**Kick-off: line follower for contest racing**

Clubs and school teams keep asking for a ready-built racing robot that they can tune instead of solder. We will sell a small line follower, assembled, at about 200 a year. It is a middle-priced product: it must race well, but it is not a showpiece.

**Performance**
- Up to 3 m/s on a course, on a 12 V supply.
- See a line 15 mm wide or more, out to 30 mm either side of the robot's middle.
- Cross 1 mm seams between track panels.
- Detect an obstacle ahead with the infrared module we stock (11.2 x 8.6 x 3 mm, three leads).

**Size and mass**
- Within 180 mm long, 200 mm wide and 40 mm high.
- At most 270 g without battery.

**What it must take**
- An Arduino Nano, plugged in: 43.2 x 17.8 mm, two rows of 15 pins at 2.54 mm, rows 15.24 mm apart. Owners must be able to reprogram it in place.
- The owner's own flat lithium polymer pack, two or three cells, 10 to 13 mm thick, up to 32 x 61 mm and 45 g. It goes in without tools and must stay put in bends.

**Handling and crashes, indoors**
- 50 N head-on at the nose.
- 50 N inward on a wheel.
- 30 N sideways at a front corner.
- 50 N from a hand pressing the controller home.
- 25 N from a finger pressing down on the front half.
- One finger must be able to stop it without tipping it.
- Whatever a crash breaks at the front must be replaceable at the trackside with hand tools, without soldering.

**How we work**
We are a small robotics workshop. This volume will not repay large dedicated tooling; a small, simple tool is acceptable where it earns its place. One person assembles each robot at a bench.

# The design

**What 3 m/s asks of the drive**

With a 45 g pack I plan on 285 g. Two driven wheels on one axle both drive and steer. A steered front wheel would need a servo and linkage out at the nose, where mass slows every turn.

On a 32 mm tyre, 3 m/s is about 1790 rpm. A 2000 rpm gearmotor would be at nine tenths of its free speed there, with only about a tenth of its stall torque left. I take 4000 rpm at 12 V, or 6.7 m/s free. On two cells, at 7.4 V, it still runs to 4.1 m/s free.

If nine tenths of the weight stands on the tyres, each carries 0.285 x 9.81 x 0.9 / 2 = 1.26 N. With friction of about 0.85, a tyre slips at 1.07 N x 16 mm = 17 mN m. The motor gives about 7 mN m per ampere at the rotor. Through 4:1 at 80 per cent, 0.45 A makes 10 mN m continuously and 0.75 A makes 17 mN m. Stall would give 45 mN m, which is useless on these tyres.

It would also do harm. At 17 mN m a wheel, the frame feels 34 N mm trying to lift the nose. The other tenth of the weight, 0.28 N resting 129 mm ahead of the axle, holds it down with 36 N mm. So I set the drivers' current limit to 0.75 A.

The gearmotor is a bought 050 can with a 15.5 mm round spur gearbox. Its 3 mm shaft runs in two bronze bushes, and the wheel has no bearing of its own. A recess in the hub swallows the gearbox end, so the front bush lies under the tread. Without the recess the hub would sit 5.2 mm further out, and the overhang from the bush's end to mid-tread would go from 5.5 to 10.7 mm.

**Boards as the frame**

A separate chassis plate would carry boards that are strong enough to carry themselves, so the FR4 boards are the frame. One large board would be simplest, but a broken nose would then scrap the converter and motor drivers. I split it into three: a deck 119 mm wide, a neck, and a sensor bar 95.6 mm wide. Neck and bar are soldered together as one spare. An eleven-pin header under the neck plugs its long ends up into sockets on the deck, and two screws hold the neck. A printed 1.6 mm spacer keeps the copper of the two boards apart and leaves room for the header's solder.

The sensor row lies 133 mm ahead of the axle, which at 3 m/s gives 44 ms of warning. Eight reflective sensors use the Nano's eight analogue inputs. At 10.5 mm pitch their outer centres lie 36.7 mm from the middle, and a 15 mm line always covers at least one.

The long neck is soft. Its two 7 mm rails, 1.6 mm thick, have a stiffness as a cantilever of 3 x 20,000 x 4.8 / 102³ = 0.27 N/mm. A 1 N jolt would move the nose almost 4 mm, more than the whole 2.7 mm sensor gap. A thicker neck adds nose weight, so I brace it from above with two struts, which run from 8 mm standoffs on the deck to a housing on the nose.

The struts are 3 mm PET, laser cut and bent warm by 3.1 degrees. Acrylic cuts as well but cracks in a crash. A 25 N finger two thirds of the way along one strut gives about 314 N mm at the nose. Over 7.8 mm³ that is 40 MPa for ideally fixed ends. I carry 48 MPa as my working estimate, which PET sheet should stand.

**Holding a pack I haven't chosen**

A tray or strap would suit one thickness. Instead the pack lies across the neck under the struts, whose two rubber pads stand 9.2 mm above the neck. I estimate that struts and neck spring apart at 6.6 N/mm. A 10 mm pack is then squeezed with 5 N and a 13 mm pack with 25 N. A bend asks only about 0.5 N. The owner lifts the struts and pushes the pack in.

**Running on screw heads**

A ball caster is tall and collects dust. Two M3 button-head screws, heads down near the bar's tips, serve as skids, and their washers set the sensor gap. The domed heads ride up a 1 mm seam. The next lowest points, the nose screws and the obstacle sensor's socket, clear the track by 1.4 mm.

**Making 200 a year**

Clamps, nose housing and spacer are printed in PETG, since injection tools would never pay back. The clamps print on their ears, so the ears bend along whole layers, though the saddle's walls are pulled across them. Hubs are turned from 6061. The silicone tyre is the one part that earns a mould: it is pressed round the hub, bonded and keyed in a groove. The hubs are solid, about 27 g each. That is simple to turn, but it adds mass far from the turning centre.

**Wiring**

The motor leads arch from the cans to plugs beside the controller. No cable runs along the neck: its copper carries the signals. The obstacle sensor's three leads drop through the neck's slot to a keyed plug underneath. Both motors at their limit, plus logic, draw at most 1.7 A, through a 15 A battery connector and a slow 4 A fuse.

**Assembly and repair**

The deck's headers and sockets are soldered first, while it is bare. The neck then plugs on from below, and its header locates it before its screws go in. Motors, clamps, nose housing, struts, skids, wheels and controller follow. After a crash, four strut screws and two neck screws free the whole front end, together with the two rear standoffs.

**Check against the brief**

- Size: met, at 160 x 178.6 mm and about 35 mm over the lead loops, within 180 x 200 x 40 mm.
- Mass: met at 240 g, against 270 g. The pieces themselves tally to about 209 g, and I keep the rest as allowance.
- 3 m/s: met on motor speed. Grip and nose lift are to be tested, since the margin against lifting is small.
- Line width and reach: met, 36.7 mm each side where 30 mm is asked.
- Seams: met on geometry at a slow roll. The nose screws clear the flat track by 1.4 mm, and about 0.4 mm is left when the skids drop off a 1 mm seam. At speed it is to be tested.
- Obstacle: the module is fitted; its range is to be tested.
- Controller: met, but the owner needs a programmer. It plugs in, and is reprogrammed in place through its six-pin header only, because the right motor's plug blocks the USB socket. For USB it must be lifted out.
- Battery: 10 to 13 mm packs are gripped by estimate, to be tested. Packs under 9.2 mm are not held.
- Nose, 50 N: to be tested. A blow on the housing lands near strut height, so each strut takes about 23 N. A straight strut with hinged ends would buckle at about 43 N, and the S-shape weakens it. A flat wall meets the sensor bar first and pushes through the neck to its root joint.
- Wheel, 50 N: the gearbox shoulder bears on clamp and deck edge. The set screw's hold and the gearbox's inner collars are to be tested.
- Front corner, 30 N: the neck's rails see about 65 MPa, far below FR4's strength. The root joint is to be tested, because its screws have play and a slip would load the header pins.
- Controller, 50 N: to be tested. The deck stays below about 90 MPa, which FR4 takes, but the load also passes through the printed clamps. The deck bows several millimetres, too, and the neck's pin header, 2.4 mm up, can touch the table. That stays open: the deck needs a foot underneath that reaches lower than the header, which isn't in the model yet. Until then the guide in the box must tell owners to support the deck when they press the controller in.
- Finger on the front half, 25 N: met by the sum, and to be tested. The nose end holds by the estimate above. A finger a third of the way along puts the same 314 N mm on the strut at the front standoff's screw hole. In a strut 5 mm wide, the webs beside the hole would have 2.7 mm³ and see 116 MPa, about twice what PET stands. So the strut swells to 8.4 mm there: the webs have 7.8 mm³ and see 40 MPa, and the plain strut next to them, with 7.5 mm³, sees 42 MPa.
- Stopping: met. The button lies 22 mm ahead of the axle, so a finger presses the nose down, and it cuts both drivers.
- Trackside repair: met for neck, bar, struts and housing, changed as one, with six screws and no soldering. The header's pins are on the neck, so that bent ones leave with the spare; on the deck they would have to be unsoldered. Whether their sockets on the deck survive such a crash is to be tested.
- Price: not costed. Parts and bench time must be added up before release.

One hazard and one weak spot remain. The two-pin and three-pin headers are not keyed, and on a wrong header a lithium pack bypasses the fuse and can start a fire. So the battery has a keyed XT30 connector, which many packs of this size are sold with and whose plug fits on no pin header. A pack with another plug needs an adapter lead. A small plug, such as the pack's balance plug, can still be pushed onto an empty encoder header, so the hazard is not closed: these headers must give way to shrouded, keyed ones that no battery plug fits. The guide in the box must also warn of it and tell owners to tape the balance plug to the pack. The strut screws take only 0.1 N m, because the strut is just 0.9 mm wide on each side of its rear hole. That already puts 10 MPa in the webs, and a hand at the trackside easily tightens several times harder, so the strut must widen there too.

design.py (build123d, millimetres) builds the pieces and their assembly, and ends with product, the parts list, where each made piece names the folder of its shop programs. Its other words: bodies: what moves as one, the first standing still; joins: how the copies of a body hold; joints: a tree, each at 0 in the pose drawn; couples: gears, screws, belts and cables; rolls: how it runs on the floor; cables: drawn only; order: each copy with the way it comes from, and how far; show: about six seconds of the product at work; along: threaded on before the wire is fixed; in_place: wound, tied or threaded where it sits; yearly: how many are made in a year; spec: the ratings, loads, sizes and flows of such a product; drives: what moves each axis; tools: tool points with their payload. Part 1 of 2:

FILE: design.py
"""Line follower.

Sizes and places are given on the chassis: x along the axle toward the robot's left wheel, y rearward, z up, the boards level.
FRAME stands the chassis on its tyres and skids, with its nose toward the product's -x.
"""

import math

from build123d import *


UP = (Align.CENTER, Align.CENTER, Align.MIN)
DOWN = (Align.CENTER, Align.CENTER, Align.MAX)
SIDES = (1, -1)  # left, right

# Fasteners: M3
M3, M3_PITCH = 3, 0.5
M3_HOLE, PRINTED_HOLE, STANDOFF_HOLE = 3.2, 3.4, 3.5  # the last lets its screw in far enough for one diameter of thread
NUT_AF, NUT_H = 5.5, 2.4  # ISO 4032
CSK_D, CSK_H = 5.6, 1.65  # DIN 965 head
CSK_PROUD, STANDOFF_PROUD = (CSK_H - (hole - M3) / 2 for hole in (M3_HOLE, STANDOFF_HOLE))  # the cone seats on the edge of a plain hole
DOME_D, DOME_H, DOME_RIM, DOME_FLAT, DOME_R, DOME_KEY = 5.7, 1.65, 0.25, 2.3, 3.5, 2  # ISO 7380 button head, which rides up a 1 mm seam in the track
WASHER_D, WASHER_T, SKID_WASHERS = 6, 0.5, 4  # ISO 7092; their number sets the line sensors' gap, 2.7 as drawn
SPRING_WASHER_D, SPRING_WASHER_T, SPRING_WASHER_B, SPRING_WASHER_SPLIT = 6.2, 0.8, 1.3, 0.25  # DIN 127 B, pressed flat from a free height of 1.6
STANDOFF_SCREW_L, NECK_SCREW_L, STRUT_SCREW_L, CLAMP_SCREW_L, SKID_SCREW_L, NOSE_SCREW_L, SET_SCREW_L = 6, 10, 8, 12, 8, 8, 6
STANDOFF_AF, STANDOFF_L = 4.6, 8
STANDOFF_X, STANDOFF_YS = 25.3, (-8, -30)  # rear, front

# Gearmotor: 050 can with a round 15.5 mm spur gearbox; z along the shaft from the joint between the two
MOTOR_X = 59.5  # there the round gearbox butts on the clamp and on the deck's edge
CAN_D, CAN_FLATS, CAN_L, CAN_WALL = 15.5, 12, 25, 0.6
CAP_T, CAP_BOSS_D, CAP_BOSS_H = 1, 5, 1.2
VENT_Z, VENT_W, VENT_DEPTH = -22, 2.4, 0.9  # cooling slot across each flat, over the brushes
TAG_Y, TAG_W, TAG_T, TAG_L = 5.5, 1.8, 0.3, 2.2
GEARBOX_D, GEARBOX_L, SLEEVE_WALL, PLATE_T = 15.5, 13, 0.3, 2
SHAFT_D, SHAFT_FLAT, SHAFT_END = 3, 2.5, 28.3
RUN = 0.04  # play of a shaft in its bush
ROTOR_SHAFT_D, ROTOR_BUSH_D, ROTOR_BUSH_L = 1.5, 3.6, 1.5
ARMATURE_D, ARMATURE_Z, ARMATURE_L, POLE_W, POLE_SHOE, WINDING_END = 10, -17.5, 13, 1.6, 0.7, 1.8
COMMUTATOR_D, COMMUTATOR_Z, AIR_GAP, MAGNET_W = 3, -23, 0.3, 8.4
MODULE, PINION_TEETH, WHEEL_TEETH, BACKLASH = 0.2, 14, 28, 0.03  # two stages of 2 to 1
GEAR_CENTRES = MODULE * (PINION_TEETH + WHEEL_TEETH) / 2
STAGE = WHEEL_TEETH / PINION_TEETH
GEAR_W, STAGE_ZS, MID_PLATE_Z = 2.4, (2.4, 5.4), 8.2
CLUSTER_PIN_D, POST_D, POST_R, OUTPUT_BUSH_D, OUTPUT_BOSS_H = 1.2, 2.4, 5.8, 5, 0.5

# Wheel: z along the shaft from the hub's inner face
HUB_X = 67.8
HUB_D, HUB_L, HUB_EDGE = 26.5, 21.5, 0.4
RECESS_D, RECESS_DEPTH = 17.2, 5.2  # 0.5 clear of the gearbox
DISH_D, DISH_DEPTH = 21.5, 1.3
BORE_EDGE, BORE_MOUTH = 0.3, 1.5  # the mouth leads the shaft in and clears the gearbox's boss
DIMPLE_D, DIMPLE_R, DIMPLE_STEP, DIMPLE_DEPTH, DRILL_POINT = 2.4, 7.5, 25, 2.2, 118  # depth from the rim to the point
DIMPLE_ANGLES = [group + k * DIMPLE_STEP for group in (60, 180, 300) for k in (-1, 0, 1)]
KEY_GROOVE_W, KEY_GROOVE_DEPTH, KEY_GROOVE_Z = 3, 0.5, 8  # the tyre is moulded into it
SET_SCREW_Z, KEY_WAY_D, THREAD_TOP_R = 15, 3.4, 8
TYRE_D, TYRE_W, TYRE_SHOULDER = 32, 20, 0.8
TYRE_Z = (HUB_L - TYRE_W) / 2
WHEEL_ANGLES = {1: -28, -1: 231}  # where each set screw points, about the wheel's own axis

# Heights with the boards level
AXLE_Z = TYRE_D / 2
BOARD_T = 1.6
DECK_TOP = AXLE_Z - CAN_FLATS / 2
DECK_Z = DECK_TOP - BOARD_T
SPACER_T = 1.6  # parts the neck's copper from the deck's, and leaves room for the link header's solder
NECK_Z = DECK_Z - SPACER_T - BOARD_T
BAR_Z = NECK_Z + BOARD_T  # the sensor bar lies on the neck
BAR_TOP = BAR_Z + BOARD_T

# Motor clamp
SADDLE_X0, SADDLE_X1, SADDLE_R, SADDLE_TOP = 35, MOTOR_X, 10.3, 8.5  # top above the axle
SEAT_PLAY, CLAMP_GAP, EAR_T = 0.25, 0.3, 4.8  # the gap is more than a print strays; drawn before the screws spring the ears down and squeeze the can
VEE_X0 = 45  # the seat presses on the can only outboard of this, so that the inner ears spring down over a long reach of wall
KEY_PLAY = 0.2  # round the rib that lies in the can's cooling slot
CLAMP_SCREW_XS, CLAMP_SCREW_Y = (32.4, 55.5), 13.9
EAR_X0, EAR_Y, EAR_CORNER = 29, 17.2, 1.8
NOTCH_XS, NOTCH_Y = (36.7, 42, 47, 52.3), 11.9
CHEVRON_XS, CHEVRON_L, CHEVRON_W, CHEVRON_STROKE, CHEVRON_DEPTH = (38.7, 51), 6.3, 6, 1.3, 0.6

# Pin headers and sockets, 2.54 mm pitch
PITCH, PIN, PIN_OUT, PIN_TAIL, PIN_HOLE = 2.54, 0.64, 6, 3, 1
SOCKET_H, SOCKET_MOUTH, SOCKET_DEEP = 8.5, 1.3, 6.5
CONTACT, MOUTH_H, GRIP = 1.1, 0.5, 0.02  # box contacts of sockets and plugs, and how much tighter than the pin they are
LINK_PINS, LINK_Y, LINK_TAIL = 11, -11.1, 6  # the header under the neck, whose long ends plug up into the deck
RECEPTACLE_D, RECEPTACLE_L, RECEPTACLE_HOLE, FLANGE_D, FLANGE_T = 1.4, 3.5, 1.5, 1.8, 0.4  # solder-in pin receptacles for them
BATTERY_AT = (-17.2, -26.5)
XT_L, XT_W, XT_H, XT_WALL, XT_FLOOR, XT_CUT = 10.2, 5.2, 10, 0.7, 2, 1.3  # XT30 board connector; two cut corners key it
XT_PITCH, XT_PIN, XT_TAIL, XT_HOLE = 5, 2, 1.6, 1.8
ENCODER_AT, ENCODER_ANGLE = (37.6, -22.2), 45
MOTOR_HEADER_AT = (28.7, 3.1)
PLUG_W, PLUG_T, PLUG_H, PLUG_LIP, CRIMP_TOP = 5.6, 2.7, 13.5, 0.35, 10.5  # JST RCY socket housing
PLUG_STEP, PLUG_STEP_H = 0.4, 4.5  # the thicker wall behind its lances
LEAD_D = 1.7
LEAD_LOOPS = {  # by side: the crown of the red and of the black lead, and where each falls again
    1: [((31.6, 1.4, 32.6), (34.6, -0.9, 28.2)), ((31.7, 3.4, 33.6), (34.7, 4.6, 28.8))],
    -1: [((31.6, 2.3, 32.3), (34.7, 1.4, 29)), ((31.8, 6.6, 32.6), (35, 7.8, 28.8))],
}

# Controller: Arduino Nano, from the middle of its board's underside
NANO_Y = -0.2
NANO_L, NANO_W, NANO_PINS, NANO_ROWS, NANO_HOLE = 43.2, 17.8, 15, 15.24, 1.8
NANO_Z = DECK_TOP + SOCKET_H + PITCH
USB_X, USB_L, USB_W, USB_H = -23.6, 9, 7.7, 3.9  # mini-B
CHIP_X, CHIP, CHIP_H, CHIP_LEADS, CHIP_PITCH = -5.4, 7, 1.1, 8, 0.8  # TQFP-32
RESET_X, LAMP_X, ICSP_X = 5, 11.3, 19.05

# Deck: corners (x, y, radius) of its left half, from the front to the rear
DECK_REAR = 21
DECK_HALF = [
    (11.2, -28.2, 1), (15.3, -32.9, 1), (28.2, -32.9, 2.9), (28.2, -25.4, 1), (37.4, -25.4, 1), (44.4, -19.4, 0.4),
    (43.4, -18.6, 0.4), (36.2, -18.6, 0.5), (NOTCH_XS[0], -EAR_Y, 0.5), (NOTCH_XS[1], -NOTCH_Y, 1), (NOTCH_XS[2], -NOTCH_Y, 1),
    (NOTCH_XS[3], -EAR_Y, 1), (SADDLE_X1 - EAR_CORNER, -EAR_Y, 1), (SADDLE_X1, EAR_CORNER - EAR_Y, 1),
    (SADDLE_X1, EAR_Y - EAR_CORNER, 1), (SADDLE_X1 - EAR_CORNER, EAR_Y, 1), (30.5, EAR_Y, 1), (26.7, DECK_REAR, 1),
]
SIDE_WINDOW = [(26, -15.5, 1), (26, -20.8, 1), (27.2, -22, 1), (33.3, -22, 0.6), (33.3, -19.8, 0.6), (28.8, -19.8, 0.6), (28.8, -14, 0.6), (27.5, -14, 1)]
CORNER_WINDOW = [(16.5, -24.4, 0.6), (24.2, -24.4, 0.8), (24.2, -19.6, 0.6), (22.6, -18.4, 0.6)]  # left side only
BUZZER_AT, BUZZER_LEGS, BUZZER_HOLE = (-24, 13.8), 4, 0.9
REMOTE_AT = (17, 11.2)  # socket of the remote start module
CALIBRATE_AT = (-16.2, 15.3)  # button behind the controller
START_AT = (15, -22)  # start and stop button: ahead of the axle, so that a finger presses the nose down
SWITCH_AT, SWITCH_PEGS, PEG_HOLE = (9.5, DECK_REAR - 2.2), 3, 0.9  # power switch

# Neck board
NECK_REAR, NECK_HEAD_Y, NECK_FLARE, NECK_EAR_R = -9.3, -17.5, 4, 3.7  # its head lies under the deck, with an ear under each rear standoff
NECK_X, NECK_WAIST_X = 10.4, 9.2
NECK_NOTCHES = [(-41, -62.4), (-75.3, -90.7), (-96, -105)]
LAP_Y, LAP_X, LAP_WIDEST_Y, NECK_FRONT = -114.3, 13.2, -127.8, -130.6  # where the sensor bar lies on it
SLOT_YS, SLOT_W = (-24, -114), 4.4
SPACER_FRONT, SPACER_NOTCH = -26, (14.6, -13.2)  # the notch clears the link header's joints
OBSTACLE_SOCKET_Y = -120.4  # underneath, between the nose screws
SPARE_PADS_AT = (-7, -108.9)  # the obstacle sensor's signal, plus and minus once more, behind the nose housing

# Sensor board: the bar across the nose
LUG_AT, LUG_R, LUG_HOLE = (18.9, -124.6), 3.4, 3
BAR_HALF = [
    (NECK_X, LAP_Y, 0.6), (LAP_X, LAP_WIDEST_Y, 0.9), (LUG_AT[0] - LUG_R, LAP_WIDEST_Y, 0.9), (LUG_AT[0] - LUG_R, LUG_AT[1] + LUG_R, LUG_R - 0.1),
    (LUG_AT[0] + LUG_R, LUG_AT[1] + LUG_R, LUG_R - 0.1), (LUG_AT[0] + LUG_R, -126.9, 0.8), (47.8, -122.1, 0.6), (47.8, -133, 6),
    (20.2, -138.8, 1), (13.5, -136.8, 2), (3.6, -136.8, 0.6), (2.5, -137.7, 0.6),
]
SPARE_HOLE_AT, SPARE_HOLE = (33.4, -127), 2.3
SKID_AT = (43.3, -127.9)
BAR_PINS, BAR_PIN_Y, BAR_PIN_D, BAR_PIN_OUT = 10, -129.2, 0.8, 0.7  # they join bar and neck, and are soldered on the outer face of each
LINE_SENSORS, LINE_SENSOR_PITCH, LINE_SENSOR_Y = 8, 10.5, -132.8

# Nose housing: z from the sensor board's top
NOSE_H = 12.2
NOSE_FOOT_W, NOSE_TOP_W = 20, 11.8
NOSE_FRONT_Y, NOSE_REAR_Y, NOSE_LEAN, NOSE_REAR_LEAN = -128, -114.7, 22, 5
NOSE_CORNER, NOSE_EDGE, NOSE_FOOT_EDGE = 1.5, 1, 0.3
NOSE_SCREW_AT, NOSE_FLOOR, NUT_PLAY, NUT_ROOM = (7, -120.2), 0.8, 0.3, 0.8  # room: over the nut, for the screw's tip
OBSTACLE_W, OBSTACLE_H, OBSTACLE_T, OBSTACLE_CORNER, OBSTACLE_UP = 11.2, 8.6, 3, 1.8, 7.8  # up: its middle, along the sloping face
OBSTACLE_LEAN, OBSTACLE_PROUD, POCKET_PLAY = 19, 0.6, 0.25  # play on each side, which the glue fills
OBSTACLE_WINDOWS, WINDOW_W, WINDOW_H = [(-3.5, 2.2), (-3.5, -1.5), (1.9, 2.4), (1.9, -0.4)], 1.7, 2
WIRE_WAY_W, WIRE_WAY_Y, WIRE_WAY_H, WIRE_D = 5, -125, 4, 0.6  # open below and at the rear, and wide enough for the plug
MORTISE_PLAY = 0.2

# The obstacle sensor's plug and socket: Molex Pico-EZmate, 3 poles
EZ_PITCH, EZ_W, EZ_L, EZ_H, EZ_WALL, EZ_FLOOR, EZ_KEY = 1.2, 5.4, 4.5, 1.55, 0.6, 0.35, 0.6

# Strut
STRUT_W, STRUT_T, STRUT_REAR_Y, STRUT_CORNER = 5, 3, -5.2, 0.6
STRUT_EYE = [(1.5, -7, 0.5), (4.2, -1, 2), (4.2, 1, 2), (1.5, 7, 0.5)]  # half of its swelling round the front standoff's hole, from the hole's middle
STRUT_CURVE_Y, STRUT_CURVE_R, STRUT_FRONT_X = -31, 35, 4
STRUT_BEND_Y, STRUT_BEND_R, STRUT_FALL = -35, 100, 3.1  # its fall to the nose is bent warm
STRUT_SHOULDER_Y, TENON_X, TENON_W, TENON_L = -114.9, 3.25, 5.2, 6  # along the flat; the tenon keeps the strut's whole section
JOG_L, JOG_R = 3.5, 3  # over which it moves inward, to leave the mortise a wall
STRUT_TURN = math.degrees(math.acos(1 - (STANDOFF_X - STRUT_FRONT_X) / (2 * STRUT_CURVE_R)))
STRUT_Z = DECK_TOP + STANDOFF_L

# Battery bay: the pack lies across the neck, and the struts spring down on it through a rubber pad each, at the middle of their curves
PAD_W, PAD_L, PAD_T, PAD_CORNER = 3, 14, 1, 0.6
BAY_X, BAY_Y = (STANDOFF_X + STRUT_FRONT_X) / 2, STRUT_CURVE_Y - STRUT_CURVE_R * math.sin(math.radians(STRUT_TURN))
PACK_T = 11  # of a three-cell pack of 61 x 32 and 45 g; the bay is 9.2 high at the pads

# Stance: the skids are shorter than the wheels are high, and the frame dips about the axle until they touch
SKID_H = DOME_H + SPRING_WASHER_T + SKID_WASHERS * WASHER_T
SKID_REACH, SKID_DROP = DOME_FLAT / 2 - SKID_AT[1], AXLE_Z - BAR_Z + SKID_H
DIP = math.degrees(math.asin(AXLE_Z / math.hypot(SKID_REACH, SKID_DROP)) - math.atan2(SKID_DROP, SKID_REACH))
STANCE = Rot(0, 0, -90) * Rot(DIP, 0, 0)
FRAME = Pos(0, 0, AXLE_Z) * STANCE * Pos(0, 0, -AXLE_Z)


def row(count, pitch=PITCH):
    """Evenly spaced places about zero."""
    return [(k - (count - 1) / 2) * pitch for k in range(count)]


def both_sides(*points):
    return [(side * x, y) for side in SIDES for x, y in points]


def mirrored(corners):
    return [(-x, y, r) for x, y, r in reversed(corners)]


def outline(corners):
    """A face from corners (x, y, radius)."""
    with BuildSketch(mode=Mode.PRIVATE) as face:
        with BuildLine():
            FilletPolyline([(x, y) for x, y, _ in corners], radius=[r for _, _, r in corners], close=True)
        make_face()
    return face.sketch


def header_pins(at, count, angle=0):
    """The pins of a header on its board, from pin 1."""
    return [(at[0] + u * math.cos(math.radians(angle)), at[1] + u * math.sin(math.radians(angle))) for u in row(count)]


CLAMP_SCREWS = both_sides(*[(x, sign * CLAMP_SCREW_Y) for x in CLAMP_SCREW_XS for sign in (-1, 1)])
REAR_STANDOFFS, FRONT_STANDOFFS = (both_sides((STANDOFF_X, y)) for y in STANDOFF_YS)
STANDOFFS = REAR_STANDOFFS + FRONT_STANDOFFS
SOCKET_YS = [NANO_Y + sign * NANO_ROWS / 2 for sign in (-1, 1)]
ENCODER_HEADERS = [((side * ENCODER_AT[0], ENCODER_AT[1]), 90 - side * (90 - ENCODER_ANGLE)) for side in SIDES]
MOTOR_HEADERS = both_sides(MOTOR_HEADER_AT)
LINK_HOLES, BAR_HOLES = header_pins((0, LINK_Y), LINK_PINS), header_pins((0, BAR_PIN_Y), BAR_PINS)


# ---------------------------------------------------------------- circuit boards


def deck_face():
    with BuildSketch() as face:
        add(outline(DECK_HALF + mirrored(DECK_HALF)))
        for window in (SIDE_WINDOW, mirrored(SIDE_WINDOW), CORNER_WINDOW):
            add(outline(window), mode=Mode.SUBTRACT)
    return face.sketch


def make_deck_board():
    pins = [pin for y in SOCKET_YS for pin in header_pins((0, y), NANO_PINS)]
    pins += header_pins(REMOTE_AT, 3)
    pins += [pin for at, angle in ENCODER_HEADERS for pin in header_pins(at, 3, angle)]
    pins += [pin for at in MOTOR_HEADERS for pin in header_pins(at, 2, 90)]
    with BuildPart() as deck:
        extrude(deck_face(), amount=BOARD_T, dir=(0, 0, 1))
        with Locations(*CLAMP_SCREWS):
            Hole(M3_HOLE / 2)
        with Locations(*STANDOFFS):
            Hole(STANDOFF_HOLE / 2)
        with Locations(*pins):
            Hole(PIN_HOLE / 2)
        with Locations(*LINK_HOLES):
            Hole(RECEPTACLE_HOLE / 2)
        with Locations(BATTERY_AT), GridLocations(1, XT_PITCH, 1, 2):
            Hole(XT_HOLE / 2)
        with Locations(BUZZER_AT), GridLocations(BUZZER_LEGS, 1, 2, 1):
            Hole(BUZZER_HOLE / 2)
        with Locations(SWITCH_AT), GridLocations(SWITCH_PEGS, 1, 2, 1):
            Hole(PEG_HOLE / 2)
    return deck.part


def neck_head():
    """The left corners of the neck's head, which the spacer shares."""
    inner, outer, ear = STANDOFF_X - NECK_EAR_R, STANDOFF_X + NECK_EAR_R, STANDOFF_YS[0] + NECK_EAR_R
    return [
        (inner, NECK_REAR, 1), (inner, ear, 3), (outer, ear, 3), (outer, NECK_HEAD_Y, 2),
        (NECK_X + NECK_FLARE, NECK_HEAD_Y, 2), (NECK_X, NECK_HEAD_Y - NECK_FLARE, 2),
    ]


def neck_face():
    step, half = NECK_X - NECK_WAIST_X, neck_head()
    for rear, front in NECK_NOTCHES:
        half += [(NECK_X, rear, 0.6), (NECK_WAIST_X, rear - step, 0.6), (NECK_WAIST_X, front + step, 0.6), (NECK_X, front, 0.6)]
    half += [(NECK_X, LAP_Y, 2), (LAP_X, LAP_WIDEST_Y, 2), (LAP_X, NECK_FRONT, 0.6)]
    slot = [(SLOT_W / 2, y, 1) for y in SLOT_YS]
    with BuildSketch() as face:
        add(outline(half + mirrored(half)))
        add(outline(slot + mirrored(slot)), mode=Mode.SUBTRACT)
    return face.sketch


def make_neck_board():
    with BuildPart() as board:
        extrude(neck_face(), amount=BOARD_T, dir=(0, 0, 1))
        for places, d in ((REAR_STANDOFFS, STANDOFF_HOLE), (both_sides(NOSE_SCREW_AT), M3_HOLE), (LINK_HOLES, PIN_HOLE), (BAR_HOLES, PIN_HOLE)):
            with Locations(*places):
                Hole(d / 2)
    return board.part


def make_neck_spacer():
    half = [(*SPACER_NOTCH, 1), (SPACER_NOTCH[0], NECK_REAR, 1), *neck_head(), (NECK_X, SPACER_FRONT, 1)]
    with BuildPart() as spacer:
        extrude(outline(half + mirrored(half)), amount=SPACER_T, dir=(0, 0, 1))
        with Locations(*REAR_STANDOFFS):
            Hole(STANDOFF_HOLE / 2)
    return spacer.part


def sensor_face():
    return outline(BAR_HALF + mirrored(BAR_HALF))


def make_sensor_board():
    with BuildPart() as board:
        extrude(sensor_face(), amount=BOARD_T, dir=(0, 0, 1))
        for places, d in ((both_sides(SKID_AT, NOSE_SCREW_AT), M3_HOLE), (both_sides(LUG_AT), LUG_HOLE), (both_sides(SPARE_HOLE_AT), SPARE_HOLE), (BAR_HOLES, PIN_HOLE)):
            with Locations(*places):
                Hole(d / 2)
    return board.part


# ---------------------------------------------------------------- clamp, nose housing, struts


def make_motor_clamp():
    """z = 0 is the underside of the ears; x and y are the left side's."""
    foot = DECK_TOP + CLAMP_GAP
    axis, seat = AXLE_Z - foot, CAN_D / 2 + SEAT_PLAY
    roof, vee = axis + CAN_FLATS / 2 + SEAT_PLAY, axis + CAN_D / math.sqrt(2)
    with BuildPart() as clamp:
        with BuildSketch():  # ears
            Polygon(
                (SADDLE_X0, seat), (SADDLE_X1, seat), (SADDLE_X1, EAR_Y - EAR_CORNER), (SADDLE_X1 - EAR_CORNER, EAR_Y),
                (NOTCH_XS[3], EAR_Y), (NOTCH_XS[2], NOTCH_Y), (NOTCH_XS[1], NOTCH_Y), (NOTCH_XS[0], EAR_Y),
                (EAR_X0 + EAR_CORNER, EAR_Y), (EAR_X0, EAR_Y - EAR_CORNER), (EAR_X0, SADDLE_R + EAR_CORNER), (EAR_X0 + EAR_CORNER, SADDLE_R),
                (SADDLE_X0, SADDLE_R), align=None)
            mirror(about=Plane.XZ)
        extrude(amount=EAR_T, dir=(0, 0, 1))
        with BuildSketch(Plane.YZ.offset(SADDLE_X0)):  # saddle
            with Locations((0, axis)):
                Circle(SADDLE_R)
            Rectangle(2 * SADDLE_R, axis, align=(Align.CENTER, Align.MIN))
            Rectangle(3 * SADDLE_R, axis + SADDLE_TOP, align=(Align.CENTER, Align.MIN), mode=Mode.INTERSECT)
        extrude(amount=SADDLE_X1 - SADDLE_X0)
        with BuildSketch(Plane.YZ.offset(SADDLE_X0)) as bore:  # 16 mm seat for the flat-sided 050 can
            with Locations((0, axis)):
                Circle(seat)
            Rectangle(2 * seat, axis, align=(Align.CENTER, Align.MIN))
            Rectangle(3 * seat, roof, align=(Align.CENTER, Align.MIN), mode=Mode.INTERSECT)
        extrude(amount=VEE_X0 - SADDLE_X0, mode=Mode.SUBTRACT)
        with BuildSketch(Plane.YZ.offset(VEE_X0)):  # its outer part, where two faces at 45 degrees centre the can and press it down
            add(bore.sketch_local)
            Polygon((-vee, 0), (vee, 0), (0, vee), align=None, mode=Mode.INTERSECT)
        extrude(amount=SADDLE_X1 - VEE_X0, mode=Mode.SUBTRACT)
        with Locations((MOTOR_X + VENT_Z, 0, roof)):  # rib that keeps the motor from walking outward
            Box(VENT_W - 2 * KEY_PLAY, CAN_D, SEAT_PLAY + VENT_DEPTH - KEY_PLAY, align=DOWN)
        with BuildSketch(Plane.XY.offset(axis + SADDLE_TOP)):  # chevrons
            inner = CHEVRON_W / 2 - CHEVRON_STROKE
            with Locations(*[(x, 0) for x in CHEVRON_XS]):
                Polygon((0, -CHEVRON_W / 2), (CHEVRON_L, 0), (0, CHEVRON_W / 2), (0, inner), (CHEVRON_L * 2 * inner / CHEVRON_W, 0), (0, -inner), align=None)
        extrude(amount=-CHEVRON_DEPTH, mode=Mode.SUBTRACT)
        with Locations(*[(x, y) for x, y in CLAMP_SCREWS if x > 0]):
            Hole(PRINTED_HOLE / 2)
    return clamp.part


# The middle of the obstacle sensor on the nose housing's sloping front; the sensor stands a little steeper
NOSE_FACE = Pos(0, NOSE_FRONT_Y, 0) * Rot(90 - NOSE_LEAN, 0, 0) * Pos(0, OBSTACLE_UP, 0) * Rot(NOSE_LEAN - OBSTACLE_LEAN, 0, 0)

# The strut's front limb: where the flat blank comes to lie once it is bent, with z from its underside
STRUT_BEND_L = math.radians(STRUT_FALL) * (STRUT_BEND_R + STRUT_T / 2)
STRUT_LIMB = Pos(0, STRUT_BEND_Y, -STRUT_BEND_R) * Rot(STRUT_FALL, 0, 0) * Pos(0, STRUT_BEND_L - STRUT_BEND_Y, STRUT_BEND_R)


def make_nose_housing():
    """z = 0 is its foot; x and y are the frame's."""
    front = NOSE_FRONT_Y + NOSE_H * math.tan(math.radians(NOSE_LEAN))
    rear = NOSE_REAR_Y - NOSE_H * math.tan(math.radians(NOSE_REAR_LEAN))
    with BuildPart() as nose:
        for z, width, y0, y1 in ((0, NOSE_FOOT_W, NOSE_FRONT_Y, NOSE_REAR_Y), (NOSE_H, NOSE_TOP_W, front, rear)):
            with BuildSketch(Plane.XY.offset(z)):
                with Locations((0, (y0 + y1) / 2)):
                    Rectangle(width, y1 - y0)
        loft(ruled=True)
        fillet([e for e in nose.edges() if 0 < e.center().Z < NOSE_H - 1 and e.center().Y < front], NOSE_CORNER)
        fillet([e for e in nose.edges().group_by(Axis.Z)[-1] if e.center().Y < rear - 1], NOSE_EDGE)
        chamfer(nose.edges().group_by(Axis.Z)[0], NOSE_FOOT_EDGE)
        with BuildSketch(Plane(NOSE_FACE)):  # pocket of the obstacle sensor
            RectangleRounded(OBSTACLE_W + 2 * POCKET_PLAY, OBSTACLE_H + 2 * POCKET_PLAY, OBSTACLE_CORNER + POCKET_PLAY)
        extrude(amount=OBSTACLE_T - OBSTACLE_PROUD, both=True, mode=Mode.SUBTRACT)
        with Locations((0, WIRE_WAY_Y, 0)):  # way for its lead
            Box(WIRE_WAY_W, NOSE_REAR_Y - WIRE_WAY_Y, WIRE_WAY_H, align=(Align.CENTER, Align.MIN, Align.MIN), mode=Mode.SUBTRACT)
        with BuildSketch(Plane.XY.offset(NOSE_FLOOR)):  # the nuts slide in from the flanks
            with Locations(NOSE_SCREW_AT):
                RegularPolygon((NUT_AF + NUT_PLAY) / 2, 6, major_radius=False)
                Rectangle(NUT_AF, NUT_AF + NUT_PLAY, align=(Align.MIN, Align.CENTER))
            mirror(about=Plane.YZ)
        extrude(amount=NUT_H + NUT_ROOM, dir=(0, 0, 1), mode=Mode.SUBTRACT)
        with Locations(*both_sides(NOSE_SCREW_AT)):
            Cylinder(PRINTED_HOLE / 2, NOSE_FLOOR, align=UP, mode=Mode.SUBTRACT)
        limb = Pos(0, 0, STRUT_Z - BAR_TOP) * STRUT_LIMB
        with Locations(*[limb * Pos(side * TENON_X, STRUT_SHOULDER_Y, 0) for side in SIDES]):  # mortises: the struts lie on their floors
            Box(TENON_W + 2 * MORTISE_PLAY, 2 * (TENON_L + MORTISE_PLAY), STRUT_T + 2 * MORTISE_PLAY, align=UP, mode=Mode.SUBTRACT)
    return nose.part


def strut_blank():
    """The left strut in the flat."""
    tip = STRUT_SHOULDER_Y - TENON_L
    with BuildSketch() as blank:
        with BuildLine():
            for sign in (-1, 1):
                shift, flank = sign * STRUT_W / 2, TENON_X + sign * TENON_W / 2
                rear = Line((STANDOFF_X + shift, STRUT_REAR_Y), (STANDOFF_X + shift, STRUT_CURVE_Y))
                inward = JernArc(rear @ 1, rear % 1, STRUT_CURVE_R + shift, -STRUT_TURN)
                forward = JernArc(inward @ 1, inward % 1, STRUT_CURVE_R - shift, STRUT_TURN)
                FilletPolyline(forward @ 1, (STRUT_FRONT_X + shift, STRUT_SHOULDER_Y + JOG_L), (flank, STRUT_SHOULDER_Y), (flank, tip), radius=JOG_R)
            for x, y, width in ((STANDOFF_X, STRUT_REAR_Y, STRUT_W), (TENON_X, tip, TENON_W)):
                Line((x - width / 2, y), (x + width / 2, y))
        make_face()
        ends = blank.vertices().group_by(Axis.Y)
        fillet(ends[0] + ends[-1], STRUT_CORNER)
        add(outline([(STANDOFF_X + x, STANDOFF_YS[1] + y, r) for x, y, r in STRUT_EYE + mirrored(STRUT_EYE)]))
    return blank.sketch


def make_left_strut():
    """z = 0 is its underside on the standoffs; x and y are the frame's."""
    blank, far = strut_blank(), 200
    bend_end = STRUT_BEND_Y - STRUT_BEND_L
    with BuildPart() as strut:
        extrude(blank, amount=far / 10, both=True)
        with BuildSketch(Plane.YZ):  # its side: level over the standoffs, a gentle bend, then the fall to the nose
            with BuildLine():
                for z in (0, STRUT_T):
                    level = Line((0, z), (STRUT_BEND_Y, z))
                    bend = JernArc(level @ 1, level % 1, STRUT_BEND_R + z, STRUT_FALL)
                    Line(bend @ 1, bend @ 1 + (bend % 1) * (bend_end - STRUT_SHOULDER_Y + TENON_L))
                Line((0, 0), (0, STRUT_T))
                tip = [(STRUT_LIMB * Pos(0, STRUT_SHOULDER_Y - TENON_L, z)).position for z in (0, STRUT_T)]
                Line(*[(p.Y, p.Z) for p in tip])
            make_face()
        extrude(amount=far, both=True, mode=Mode.INTERSECT)
        with Locations(*[(STANDOFF_X, y) for y in STANDOFF_YS]):
            Hole(M3_HOLE / 2)
    return strut.part


def make_right_strut():
    with BuildPart() as strut:
        add(make_left_strut())
        mirror(about=Plane.YZ, mode=Mode.REPLACE)
    return strut.part


def pad_blank():
    with BuildSketch() as blank:
        RectangleRounded(PAD_W, PAD_L, PAD_CORNER)
    return blank.sketch


def make_battery_pad():
    with BuildPart() as pad:
        extrude(pad_blank(), amount=PAD_T)
    return pad.part


# ---------------------------------------------------------------- wheel


def make_hub():
    rim, recess, bore = HUB_D / 2, RECESS_D / 2, SHAFT_D / 2
    tip = DIMPLE_D / 2 / math.tan(math.radians(DRILL_POINT / 2))
    with BuildPart() as hub:
        with BuildSketch(Plane.XZ):
            Polygon(
                (recess + HUB_EDGE, 0), (rim - HUB_EDGE, 0), (rim, HUB_EDGE), (rim, HUB_L - HUB_EDGE), (rim - HUB_EDGE, HUB_L),
                (DISH_D / 2, HUB_L), (bore, HUB_L - DISH_DEPTH), (bore, RECESS_DEPTH + BORE_MOUTH), (bore + BORE_MOUTH, RECESS_DEPTH),
                (recess, RECESS_DEPTH), (recess, HUB_EDGE), align=None)
            with Locations((rim, KEY_GROOVE_Z)):
                Rectangle(2 * KEY_GROOVE_DEPTH, KEY_GROOVE_W, align=(Align.CENTER, Align.MIN), mode=Mode.SUBTRACT)
        revolve(axis=Axis.Z)
        with Locations(*[Rot(0, 0, angle) * Pos(DIMPLE_R, 0, HUB_L - DIMPLE_DEPTH + tip) for angle in DIMPLE_ANGLES]):
            Cylinder(DIMPLE_D / 2, DIMPLE_DEPTH, align=UP, mode=Mode.SUBTRACT)
            Cone(0, DIMPLE_D / 2, tip, align=DOWN, mode=Mode.SUBTRACT)
        with Locations(Pos(0, 0, SET_SCREW_Z) * Rot(0, 90, 0)):  # M3 for the set screw
            with Locations((0, 0, BORE_EDGE)):
                Cylinder(M3 / 2, rim, align=UP, mode=Mode.SUBTRACT)
            with Locations((0, 0, THREAD_TOP_R + (KEY_WAY_D - M3) / 2 / math.tan(math.radians(DRILL_POINT / 2)))):
                Cylinder(KEY_WAY_D / 2, rim, align=UP, mode=Mode.SUBTRACT)
                Cone(0, KEY_WAY_D / 2, tip * KEY_WAY_D / DIMPLE_D, align=DOWN, mode=Mode.SUBTRACT)
    return hub.part


def make_tyre():
    with BuildPart() as tyre:
        with BuildSketch(Plane.XZ) as section:
            with Locations((HUB_D / 2, TYRE_Z)):
                Rectangle((TYRE_D - HUB_D) / 2, TYRE_W, align=Align.MIN)
            fillet(section.vertices().group_by(Axis.X)[-1], TYRE_SHOULDER)
            with Locations((HUB_D / 2, KEY_GROOVE_Z)):
                Rectangle(KEY_GROOVE_DEPTH, KEY_GROOVE_W, align=(Align.MAX, Align.MIN))
        revolve(axis=Axis.Z)
        with Locations(Pos(0, 0, SET_SCREW_Z) * Rot(0, 90, 0)):  # way for the key
            Cylinder(KEY_WAY_D / 2, TYRE_D, align=UP, mode=Mode.SUBTRACT)
    return tyre.part


# ---------------------------------------------------------------- gearmotor (bought)


def can_section(inset=0.0):
    with BuildSketch(mode=Mode.PRIVATE) as section:
        Circle(CAN_D / 2 - inset)
        Rectangle(CAN_D, CAN_FLATS - 2 * inset, mode=Mode.INTERSECT)
    return section.sketch


def gear_section(teeth):
    """20 degree involute teeth, one of them centred on +x."""
    pitch, pressure = MODULE * teeth / 2, math.radians(20)
    base, tip, root = pitch * math.cos(pressure), pitch + MODULE, pitch - 1.25 * MODULE
    involute = lambda angle: math.tan(angle) - angle
    half = lambda r: (math.pi * MODULE / 2 - BACKLASH) / (2 * pitch) + involute(pressure) - involute(math.acos(min(base / r, 1)))
    at = lambda r, sign, k: (r * math.cos(2 * math.pi * k / teeth + sign * half(r)), r * math.sin(2 * math.pi * k / teeth + sign * half(r)))
    with BuildSketch(mode=Mode.PRIVATE) as section:
        with BuildLine():
            for k in range(teeth):
                ThreePointArc(at(root, -1, k), at(pitch, -1, k), at(tip, -1, k))
                Line(at(tip, -1, k), at(tip, 1, k))
                ThreePointArc(at(tip, 1, k), at(pitch, 1, k), at(root, 1, k))
                Line(at(root, 1, k), at(root, -1, k + 1))
        make_face()
    return section.sketch


def make_motor_can():
    with BuildPart() as can:
        extrude(can_section(), amount=-CAN_L)
        extrude(Pos(0, 0, -CAN_WALL) * can_section(CAN_WALL), amount=-CAN_L, mode=Mode.SUBTRACT)
        Hole(ROTOR_BUSH_D / 2)
        with Locations(*[(0, sign * CAN_FLATS / 2, VENT_Z) for sign in (-1, 1)]):
            Box(CAN_D, 2 * VENT_DEPTH, VENT_W, mode=Mode.SUBTRACT)
    return can.part


def make_motor_magnets():
    with BuildPart() as magnets:
        with BuildSketch(Plane.XY.offset(ARMATURE_Z - 1)):
            Circle(CAN_D / 2 - CAN_WALL)
            Circle(ARMATURE_D / 2 + AIR_GAP, mode=Mode.SUBTRACT)
            Rectangle(CAN_D, MAGNET_W, mode=Mode.INTERSECT)
        extrude(amount=ARMATURE_L + 2)
    return magnets.part


def make_motor_brushes():
    """Two solder tags, each with the leaf whose carbon tip bears on the commutator; without their insulating carrier"""
    back = -CAN_L - CAP_T
    with BuildPart() as brushes:
        for side in SIDES:
            with Locations((side * TAG_Y, 0, back - TAG_L)):
                Box(TAG_T, TAG_W, COMMUTATOR_Z + 2 - back + TAG_L, align=UP)
            with Locations((side * (TAG_Y + COMMUTATOR_D / 2 + RUN) / 2, 0, COMMUTATOR_Z + 1)):
                Box(TAG_Y - COMMUTATOR_D / 2 - RUN, TAG_W, 1, align=UP)
    return brushes.part


def make_motor_end_cap():
    with BuildPart() as cap:
        extrude(Pos(0, 0, -CAN_L) * can_section(), amount=-CAP_T)
        fillet(cap.edges().group_by(Axis.Z)[0], CAP_T / 2)
        extrude(Pos(0, 0, -CAN_L) * can_section(CAN_WALL), amount=CAP_T)
        with Locations((0, 0, -CAN_L - CAP_T)):
            Cylinder(CAP_BOSS_D / 2, CAP_BOSS_H, align=DOWN)
        fillet(cap.edges().group_by(Axis.Z)[0], CAP_BOSS_H / 2)
        with Locations((0, 0, -CAN_L - CAP_T - CAN_WALL)):
            Cylinder(ROTOR_BUSH_D / 2, CAN_L, align=UP, mode=Mode.SUBTRACT)
        add(make_motor_brushes(), mode=Mode.SUBTRACT)
    return cap.part


def make_rotor_bush():
    with BuildPart() as bush:
        Cylinder(ROTOR_BUSH_D / 2, ROTOR_BUSH_L, align=UP)
        Hole((ROTOR_SHAFT_D + RUN) / 2)
    return bush.part


ROTOR_BUSH_ZS = (-CAN_L - CAP_T - CAN_WALL, -ROTOR_BUSH_L)


def make_motor_rotor():
    """Shaft, three-pole armature and thrust collars."""
    with BuildPart() as rotor:
        with BuildSketch(Plane.XY.offset(ARMATURE_Z)):
            Circle(ARMATURE_D / 2)
            Circle(ARMATURE_D / 2 - POLE_SHOE, mode=Mode.SUBTRACT)
            with PolarLocations(ARMATURE_D / 2, 3, start_angle=60):
                Rectangle(4 * POLE_SHOE, POLE_W, mode=Mode.SUBTRACT)
            with PolarLocations(0, 3):
                Rectangle(ARMATURE_D / 2 - POLE_SHOE / 2, POLE_W, align=(Align.MIN, Align.CENTER))
            Circle(COMMUTATOR_D / 2)
        extrude(amount=ARMATURE_L)
        with Locations((0, 0, ROTOR_BUSH_ZS[0] + 0.2)):
            Cylinder(ROTOR_SHAFT_D / 2, STAGE_ZS[0] + GEAR_W - ROTOR_BUSH_ZS[0] - 0.2, align=UP)
        with Locations((0, 0, ROTOR_BUSH_ZS[0] + ROTOR_BUSH_L + 0.35), (0, 0, ROTOR_BUSH_ZS[1] - 0.35)):
            Cylinder(COMMUTATOR_D / 2, 0.5)
    return rotor.part


def make_motor_winding():
    """Three coils and the commutator."""
    with BuildPart() as winding:
        with BuildSketch(Plane.XY.offset(ARMATURE_Z - WINDING_END)):
            with PolarLocations(0, 3):
                Polygon((1.4, -1.6), (3.2, -2.6), (3.9, -1.4), (3.9, 1.4), (3.2, 2.6), (1.4, 1.6), align=None)
            Circle(COMMUTATOR_D / 2 + 0.3)
        extrude(amount=ARMATURE_L + 2 * WINDING_END)
        with Locations((0, 0, COMMUTATOR_Z)):
            Cylinder(COMMUTATOR_D / 2, ARMATURE_Z - COMMUTATOR_Z, align=UP)
        add(make_motor_rotor(), mode=Mode.SUBTRACT)
    return winding.part


def make_motor_pinion():
    with BuildPart() as pinion:
        extrude(Pos(0, 0, STAGE_ZS[0]) * gear_section(PINION_TEETH), amount=GEAR_W)
        Hole(ROTOR_SHAFT_D / 2)
    return pinion.part


def make_cluster_gear():
    """The first stage's wheel and the second stage's pinion; a gap of each faces -x."""
    with BuildPart() as cluster:
        extrude(Pos(0, 0, STAGE_ZS[0]) * Rot(0, 0, 180 / WHEEL_TEETH) * gear_section(WHEEL_TEETH), amount=GEAR_W)
        extrude(Pos(0, 0, STAGE_ZS[0] + GEAR_W) * Rot(0, 0, 180 / PINION_TEETH) * gear_section(PINION_TEETH), amount=MID_PLATE_Z - 0.1 - STAGE_ZS[0] - GEAR_W)
        with Locations((0, 0, PLATE_T + 0.1)):
            Cylinder(CLUSTER_PIN_D, STAGE_ZS[0] - PLATE_T, align=UP)
        Hole((CLUSTER_PIN_D + RUN) / 2)
    return cluster.part


def make_output_shaft():
    """3 mm D shaft with the last wheel and two thrust collars; the flat faces +x."""
    flat_from = GEARBOX_L + OUTPUT_BOSS_H + 1.5
    with BuildPart() as shaft:
        extrude(Pos(0, 0, STAGE_ZS[1]) * gear_section(WHEEL_TEETH), amount=GEAR_W)
        with Locations((0, 0, STAGE_ZS[1])):
            Cylinder(SHAFT_D / 2 - 0.005, SHAFT_END - STAGE_ZS[1], align=UP)
        chamfer(shaft.edges().group_by(Axis.Z)[-1], BORE_EDGE)
        with Locations((0, 0, MID_PLATE_Z - 0.1)):
            Cylinder(OUTPUT_BUSH_D / 2 - 0.4, 0.5, align=DOWN)
        with Locations((0, 0, MID_PLATE_Z + PLATE_T + 0.1)):
            Cylinder(OUTPUT_BUSH_D / 2 - 0.4, 0.5, align=UP)
        with Locations((SHAFT_FLAT - SHAFT_D / 2, 0, flat_from)):
            Box(SHAFT_D, SHAFT_D, SHAFT_END, align=(Align.MIN, Align.CENTER, Align.MIN), mode=Mode.SUBTRACT)
    return shaft.part


def make_gearbox_frame():
    """Three plates staked on two posts, and the cluster gear's pin."""
    inner = GEARBOX_D / 2 - SLEEVE_WALL
    with BuildPart() as frame:
        Cylinder(GEARBOX_D / 2, PLATE_T, align=UP)
        with Locations((0, 0, MID_PLATE_Z), (0, 0, GEARBOX_L - PLATE_T)):
            Cylinder(inner, PLATE_T, align=UP)
        with Locations((0, POST_R), (0, -POST_R)):
            Cylinder(POST_D / 2, GEARBOX_L, align=UP)
        Hole(OUTPUT_BUSH_D / 2)
        with Locations((GEAR_CENTRES, 0)):
            Cylinder(CLUSTER_PIN_D / 2, MID_PLATE_Z + PLATE_T, align=UP)
    return frame.part


def make_gearbox_sleeve():
    with BuildPart() as sleeve:
        with Locations((0, 0, PLATE_T)):
            Cylinder(GEARBOX_D / 2, GEARBOX_L - PLATE_T, align=UP)
        Hole(GEARBOX_D / 2 - SLEEVE_WALL)
    return sleeve.part


def make_output_bushes():
    with BuildPart() as bushes:
        with Locations((0, 0, MID_PLATE_Z)):
            Cylinder(OUTPUT_BUSH_D / 2, PLATE_T, align=UP)
        with Locations((0, 0, GEARBOX_L + OUTPUT_BOSS_H)):
            Cylinder(OUTPUT_BUSH_D / 2, PLATE_T + OUTPUT_BOSS_H, align=DOWN)
        Hole((SHAFT_D + RUN) / 2)
    return bushes.part


# ---------------------------------------------------------------- headers, sockets, plugs (bought); z = 0 is the board's top


def header_bar(count, rows=1):
    with BuildPart() as bar:
        with BuildSketch():
            with GridLocations(PITCH, PITCH, count, rows):
                Polygon(*[(u * a, u * b) for u in (1, -1) for a, b in ((PITCH / 2, -0.9), (PITCH / 2, 0.9), (0.9, PITCH / 2), (-0.9, PITCH / 2))], align=None)
                Rectangle(PIN - GRIP, PIN - GRIP, mode=Mode.SUBTRACT)
        extrude(amount=PITCH)
    return bar.part


def header_pin_row(count, rows=1, tail=PIN_TAIL, out=PIN_OUT):
    with BuildPart() as pins:
        with Locations((0, 0, -tail)), GridLocations(PITCH, PITCH, count, rows):
            Box(PIN, PIN, tail + PITCH + out, align=UP)
        ends = pins.edges().group_by(Axis.Z)
        chamfer(ends[-1] + ends[0] if tail else ends[-1], PIN / 4)
    return pins.part


def make_link_header_bar():
    return header_bar(LINK_PINS)


def make_link_header_pins():
    return header_pin_row(LINK_PINS, tail=LINK_TAIL, out=0)


def make_link_receptacles():
    """Their flanges lie under the deck; each has a funnel and a spring clip for the pin."""
    with BuildPart() as receptacles:
        with GridLocations(PITCH, PITCH, LINK_PINS, 1):
            Cylinder(FLANGE_D / 2, FLANGE_T, align=UP)
            Cylinder(RECEPTACLE_D / 2, RECEPTACLE_L, align=DOWN)
            Cone(RECEPTACLE_D / 2 - FLANGE_T / 2, RECEPTACLE_D / 2, FLANGE_T, align=UP, mode=Mode.SUBTRACT)
            Box(PIN - GRIP, PIN - GRIP, RECEPTACLE_L - FLANGE_T, align=DOWN, mode=Mode.SUBTRACT)
    return receptacles.part


def make_bar_pins():
    """With the beads of solder on the sensor bar."""
    with BuildPart() as pins:
        with GridLocations(PITCH, PITCH, BAR_PINS, 1):
            Cylinder(BAR_PIN_D / 2, 2 * BOARD_T + BAR_PIN_OUT, align=DOWN)
            Sphere(BAR_PIN_D, arc_size1=0, align=UP)
    return pins.part


def make_obstacle_socket():
    """The lead leaves toward +y."""
    with BuildPart() as socket:
        Box(EZ_W, EZ_L, EZ_H, align=UP)
        with Locations((0, 0, EZ_FLOOR)):
            Box(EZ_W - 2 * EZ_WALL - GRIP, EZ_L - EZ_WALL, EZ_H, align=UP, mode=Mode.SUBTRACT)
            Box(EZ_W - 2 * EZ_WALL - EZ_KEY, EZ_L, EZ_H, align=(Align.CENTER, Align.MIN, Align.MIN), mode=Mode.SUBTRACT)
        add(make_obstacle_socket_contacts(), mode=Mode.SUBTRACT)
    return socket.part


def make_obstacle_socket_contacts():
    with BuildPart() as contacts:
        with Locations((0, -EZ_WALL, 0)), GridLocations(EZ_PITCH, 1, 3, 1):
            Box(EZ_PITCH / 3, EZ_L - EZ_WALL, EZ_FLOOR, align=UP)
    return contacts.part


def make_obstacle_plug():
    with BuildPart() as plug:
        with BuildSketch(Plane.XY.offset(EZ_FLOOR)):
            Rectangle(EZ_W - 2 * EZ_WALL, EZ_L - EZ_WALL - 0.1)
            Rectangle(EZ_W - 2 * EZ_WALL - EZ_KEY - 0.1, EZ_L / 2, align=(Align.CENTER, Align.MIN))
        extrude(amount=EZ_H - EZ_FLOOR)
    return plug.part


def make_encoder_header_bar():
    return header_bar(3)


def make_encoder_header_pins():
    return header_pin_row(3)


def make_two_pin_header_bar():
    return header_bar(2)


def make_two_pin_header_pins():
    return header_pin_row(2)


def battery_section(inset=0.0):
    x, y = XT_L / 2 - inset, XT_W / 2 - inset
    with BuildSketch(mode=Mode.PRIVATE) as section:
        Polygon((-x, -y), (x - XT_CUT, -y), (x, XT_CUT - y), (x, y - XT_CUT), (x - XT_CUT, y), (-x, y), align=None)
    return section.sketch


def make_battery_connector():
    with BuildPart() as connector:
        extrude(battery_section(), amount=XT_H)
        extrude(Pos(0, 0, XT_FLOOR) * battery_section(XT_WALL), amount=XT_H, mode=Mode.SUBTRACT)
        with GridLocations(XT_PITCH, 1, 2, 1):
            Cylinder((XT_PIN - GRIP) / 2, XT_FLOOR, align=UP, mode=Mode.SUBTRACT)
    return connector.part


def make_battery_connector_pins():
    with BuildPart() as pins:
        with GridLocations(XT_PITCH, 1, 2, 1):
            Cylinder(XT_PIN / 2, XT_H - 1, align=UP)
            Cylinder(XT_TAIL / 2, PIN_TAIL, align=DOWN)
    return pins.part


def make_socket_strip():
    with BuildPart() as strip:
        Box(NANO_PINS * PITCH, PITCH, SOCKET_H, align=UP)
        with GridLocations(PITCH, PITCH, NANO_PINS, 1):
            Box(PIN - GRIP, PIN / 2, SOCKET_H, align=UP, mode=Mode.SUBTRACT)
            with Locations((0, 0, SOCKET_H)):
                Box(CONTACT - GRIP, CONTACT - GRIP, SOCKET_DEEP + MOUTH_H, align=DOWN, mode=Mode.SUBTRACT)
                Box(SOCKET_MOUTH, SOCKET_MOUTH, MOUTH_H, align=DOWN, mode=Mode.SUBTRACT)
    return strip.part


def make_socket_contacts():
    with BuildPart() as contacts:
        with GridLocations(PITCH, PITCH, NANO_PINS, 1):
            with Locations((0, 0, -PIN_TAIL)):
                Box(PIN, PIN / 2, PIN_TAIL + SOCKET_H - SOCKET_DEEP, align=UP)
            with Locations((0, 0, SOCKET_H - MOUTH_H)):
                Box(CONTACT, CONTACT, SOCKET_DEEP, align=DOWN)
                Box(PIN - GRIP, PIN - GRIP, SOCKET_DEEP - MOUTH_H, align=DOWN, mode=Mode.SUBTRACT)
    return contacts.part


def make_motor_plug():
    """z = 0 is its mouth."""
    with BuildPart() as plug:
        Box(PLUG_W, PLUG_T, PLUG_H, align=UP)
        for z, grow in ((PLUG_H - 1.2, 0), (PLUG_H, 2 * PLUG_LIP)):
            with BuildSketch(Plane.XY.offset(z)):
                Rectangle(PLUG_W + grow, PLUG_T + grow)
        loft(ruled=True)
        with Locations((0, -PLUG_STEP / 2, PLUG_H)):
            Box(PLUG_W, PLUG_T + PLUG_STEP, PLUG_STEP_H, align=DOWN)
        with GridLocations(PITCH, PITCH, 2, 1):
            Box(CONTACT - GRIP, CONTACT - GRIP, PLUG_H, align=UP, mode=Mode.SUBTRACT)
            with Locations((0, 0, PLUG_H)):
                Box(LEAD_D + 0.3, LEAD_D + 0.3, PLUG_H - CRIMP_TOP + 1, align=DOWN, mode=Mode.SUBTRACT)
    return plug.part


def make_motor_plug_contacts():
    with BuildPart() as contacts:
        with Locations((0, 0, MOUTH_H)), GridLocations(PITCH, PITCH, 2, 1):
            Box(CONTACT, CONTACT, CRIMP_TOP - MOUTH_H, align=UP)
            Box(PIN - GRIP, PIN - GRIP, PIN_OUT, align=UP, mode=Mode.SUBTRACT)
    return contacts.part


# ---------------------------------------------------------------- controller and obstacle sensor (bought)


def make_controller_board():
    with BuildPart() as board:
        with BuildSketch():
            RectangleRounded(NANO_L, NANO_W, 0.6)
            with GridLocations((NANO_PINS + 1) * PITCH, NANO_ROWS, 2, 2):
                Circle(NANO_HOLE / 2, mode=Mode.SUBTRACT)
            with GridLocations(PITCH, NANO_ROWS, NANO_PINS, 2):
                Circle(PIN_HOLE / 2, mode=Mode.SUBTRACT)
        extrude(amount=BOARD_T)
    return board.part

def make_controller_bars():
    """The bars of its two pin rows and of its programming header."""
    with BuildPart() as bars:
        with Locations(*[(0, sign * NANO_ROWS / 2, -PITCH) for sign in (-1, 1)]):
            add(header_bar(NANO_PINS))
        with Locations((ICSP_X, 0, BOARD_T)):
            add(header_bar(2, 3))
    return bars.part


def make_controller_pins():
    """Its pins with their solder joints, and the processor's leads."""
    with BuildPart() as pins:
        with GridLocations(PITCH, NANO_ROWS, NANO_PINS, 2):
            with Locations((0, 0, -PITCH - PIN_OUT)):
                Box(PIN, PIN, PIN_OUT + PITCH + PIN_TAIL, align=UP)
            with Locations((0, 0, BOARD_T)):
                Cone(0.9, 0.5, 0.8, align=UP)
        with Locations((ICSP_X, 0, BOARD_T)):
            add(header_pin_row(2, 3, tail=0))
        with Locations(Pos(CHIP_X, 0, BOARD_T)), PolarLocations(CHIP / 2 + 0.5, 4, start_angle=45), GridLocations(1, CHIP_PITCH, 1, CHIP_LEADS):
            Box(1, CHIP_PITCH / 2, CHIP_H / 2, align=UP)
    return pins.part


def make_controller_chips():
    """The processor, and under the board the USB bridge and the regulator."""
    with BuildPart() as chips:
        with Locations(Pos(CHIP_X, 0, BOARD_T) * Rot(0, 0, 45)):
            Box(CHIP, CHIP, CHIP_H, align=UP)
        chamfer(chips.edges().group_by(Axis.Z)[-1], 0.25)
        with Locations((-8, 0, 0)):
            Box(10, 4, 1.6, align=DOWN)
        with Locations((10, 0, 0)):
            Box(3.5, 6.5, 1.6, align=DOWN)
        with Locations((LAMP_X - 2.8, 0, BOARD_T)), GridLocations(1, 2, 1, 4):
            Box(1.6, 0.8, 0.45, align=UP)  # the lamps' resistors
    return chips.part


def make_controller_usb():
    """The USB socket, and the reset button's frame of the same metal."""
    with BuildPart() as usb:
        with BuildSketch(Plane.YZ.offset(USB_X)) as mouth:
            with Locations((0, BOARD_T)):
                Polygon(*[(sign * y, z) for sign in (1, -1) for y, z in ((USB_W / 2 - 0.6, 0), (USB_W / 2 - 0.6, 1.3), (USB_W / 2, 2), (USB_W / 2, USB_H))[::sign]], align=None)
            fillet(mouth.vertices().group_by(Axis.Y)[-1], 0.6)
        extrude(amount=USB_L)
        with BuildSketch(Plane.YZ.offset(USB_X)):
            offset(mouth.sketch_local, amount=-0.35, kind=Kind.INTERSECTION, mode=Mode.ADD)
            with Locations((0, BOARD_T + 2.4)):
                Rectangle(4.6, 1, mode=Mode.SUBTRACT)  # tongue
        extrude(amount=USB_L - 3, mode=Mode.SUBTRACT)
        with BuildSketch(Plane.XY.offset(BOARD_T + USB_H)):  # lances of the retaining springs
            with Locations((USB_X + 3, 0)):
                with GridLocations(1, 4.2, 1, 2):
                    Rectangle(3.4, 0.6)
                with Locations((1.6, 0)):
                    Rectangle(1.8, 2)
        extrude(amount=-0.4, mode=Mode.SUBTRACT)
        with Locations((USB_X + USB_L, 0, BOARD_T + USB_H)):  # window in the fold of its back
            Box(1.2, 4.6, 1.6, mode=Mode.SUBTRACT)
        with Locations((USB_X + USB_L - 2.2, 0, BOARD_T + 2.4)), GridLocations(1, USB_W, 1, 2):  # slots in its sides
            Box(3, 0.7, 0.7, mode=Mode.SUBTRACT)
        with Locations((USB_X + USB_L, 0, BOARD_T)), GridLocations(1, CHIP_PITCH, 1, 5):
            Box(3, 0.4, 0.3, align=UP)
        with Locations((USB_X + 5.8, 0, BOARD_T)), GridLocations(4.4, USB_W, 2, 2):
            Box(1.6, 2.6, 0.3, align=UP)  # solder feet
        with Locations((RESET_X, 0, BOARD_T)):  # frame of the reset button
            Box(3.5, 6, 1.6, align=UP)
            Box(0.8, 8, 0.3, align=UP)
    return usb.part


def make_controller_lamps():
    """Four lamps, the resonator and the reset button's cap."""
    with BuildPart() as lamps:
        with Locations((LAMP_X, 0, BOARD_T)), GridLocations(1, 2, 1, 4):
            Box(2, 1.2, 0.7, align=UP)
        with Locations(Pos(-0.4, 3.8, BOARD_T) * Rot(0, 0, -45)):
            Box(3.2, 1.3, 0.8, align=UP)
        with Locations((RESET_X, 0, BOARD_T + 1.6)):
            Box(1.6, 2.8, 0.8, align=UP)
    return lamps.part


def make_obstacle_sensor():
    """z = 0 is the housing's face."""
    with BuildPart() as sensor:
        with BuildSketch(Plane.XY.offset(OBSTACLE_PROUD)):
            RectangleRounded(OBSTACLE_W, OBSTACLE_H, OBSTACLE_CORNER)
        extrude(amount=-OBSTACLE_T)
        fillet(sensor.edges().group_by(Axis.Z)[-1], 0.4)
        with BuildSketch(Plane.XY.offset(OBSTACLE_PROUD)):  # groove round the receiver
            with Locations(OBSTACLE_WINDOWS[-1]):
                with Locations((0, -0.4)):
                    RectangleRounded(4.2, 4, 1.4)
                    RectangleRounded(3.6, 3.4, 1.1, mode=Mode.SUBTRACT)
        extrude(amount=-0.15, mode=Mode.SUBTRACT)
        with Locations(*[(x, y, OBSTACLE_PROUD) for x, y in OBSTACLE_WINDOWS]):
            Box(WINDOW_W, WINDOW_H, 1.5, align=DOWN, mode=Mode.SUBTRACT)
    return sensor.part


# ---------------------------------------------------------------- fasteners (bought)


def cross_recess(top):
    with BuildPart(mode=Mode.PRIVATE) as recess:
        with BuildSketch():
            Rectangle(3.2, 0.7)
            Rectangle(0.7, 3.2)
            RegularPolygon(0.95, 4)
        extrude(amount=-2)
        Cone(0.5, 1.6, 1.7, align=DOWN, mode=Mode.INTERSECT)
    return Pos(0, 0, top) * recess.part


def countersunk_screw(length):
    """z = 0 is the top of the head."""
    cone = (CSK_D - M3) / 2
    with BuildPart() as screw:
        with BuildSketch(Plane.XZ):
            Polygon((0, 0), (0, -length), (M3 / 2 - 0.3, -length), (M3 / 2, 0.3 - length), (M3 / 2, -CSK_H), (CSK_D / 2, cone - CSK_H), (CSK_D / 2, 0), align=None)
        revolve(axis=Axis.Z)
        add(cross_recess(0), mode=Mode.SUBTRACT)
    return screw.part


def make_standoff_screw():
    return countersunk_screw(STANDOFF_SCREW_L)


def make_neck_screw():
    return countersunk_screw(NECK_SCREW_L)


def make_strut_screw():
    return countersunk_screw(STRUT_SCREW_L)


def make_clamp_screw():
    return countersunk_screw(CLAMP_SCREW_L)


def make_nose_screw():
    return countersunk_screw(NOSE_SCREW_L)


def make_skid_screw():
    with BuildPart() as screw:
        with BuildSketch(Plane.XZ):
            with BuildLine():
                crown = RadiusArc((DOME_D / 2, DOME_RIM), (DOME_FLAT / 2, DOME_H), -DOME_R)
                Polyline(crown @ 1, (0, DOME_H), (0, 0), (DOME_D / 2, 0), crown @ 0)
            make_face()
        revolve(axis=Axis.Z)
        Cylinder(M3 / 2, SKID_SCREW_L, align=DOWN)
        chamfer(screw.edges().group_by(Axis.Z)[0], 0.35)
        with BuildSketch(Plane.XY.offset(DOME_H)):
            RegularPolygon(DOME_KEY / 2, 6, major_radius=False)
        extrude(amount=-1.1, mode=Mode.SUBTRACT)
    return screw.part


def make_set_screw():
    with BuildPart() as screw:
        Cylinder(M3 / 2, SET_SCREW_L, align=DOWN)
        chamfer(screw.edges().group_by(Axis.Z)[0], 0.35)
        with BuildSketch():
            RegularPolygon(0.75, 6, major_radius=False)
        extrude(amount=-2, mode=Mode.SUBTRACT)
    return screw.part
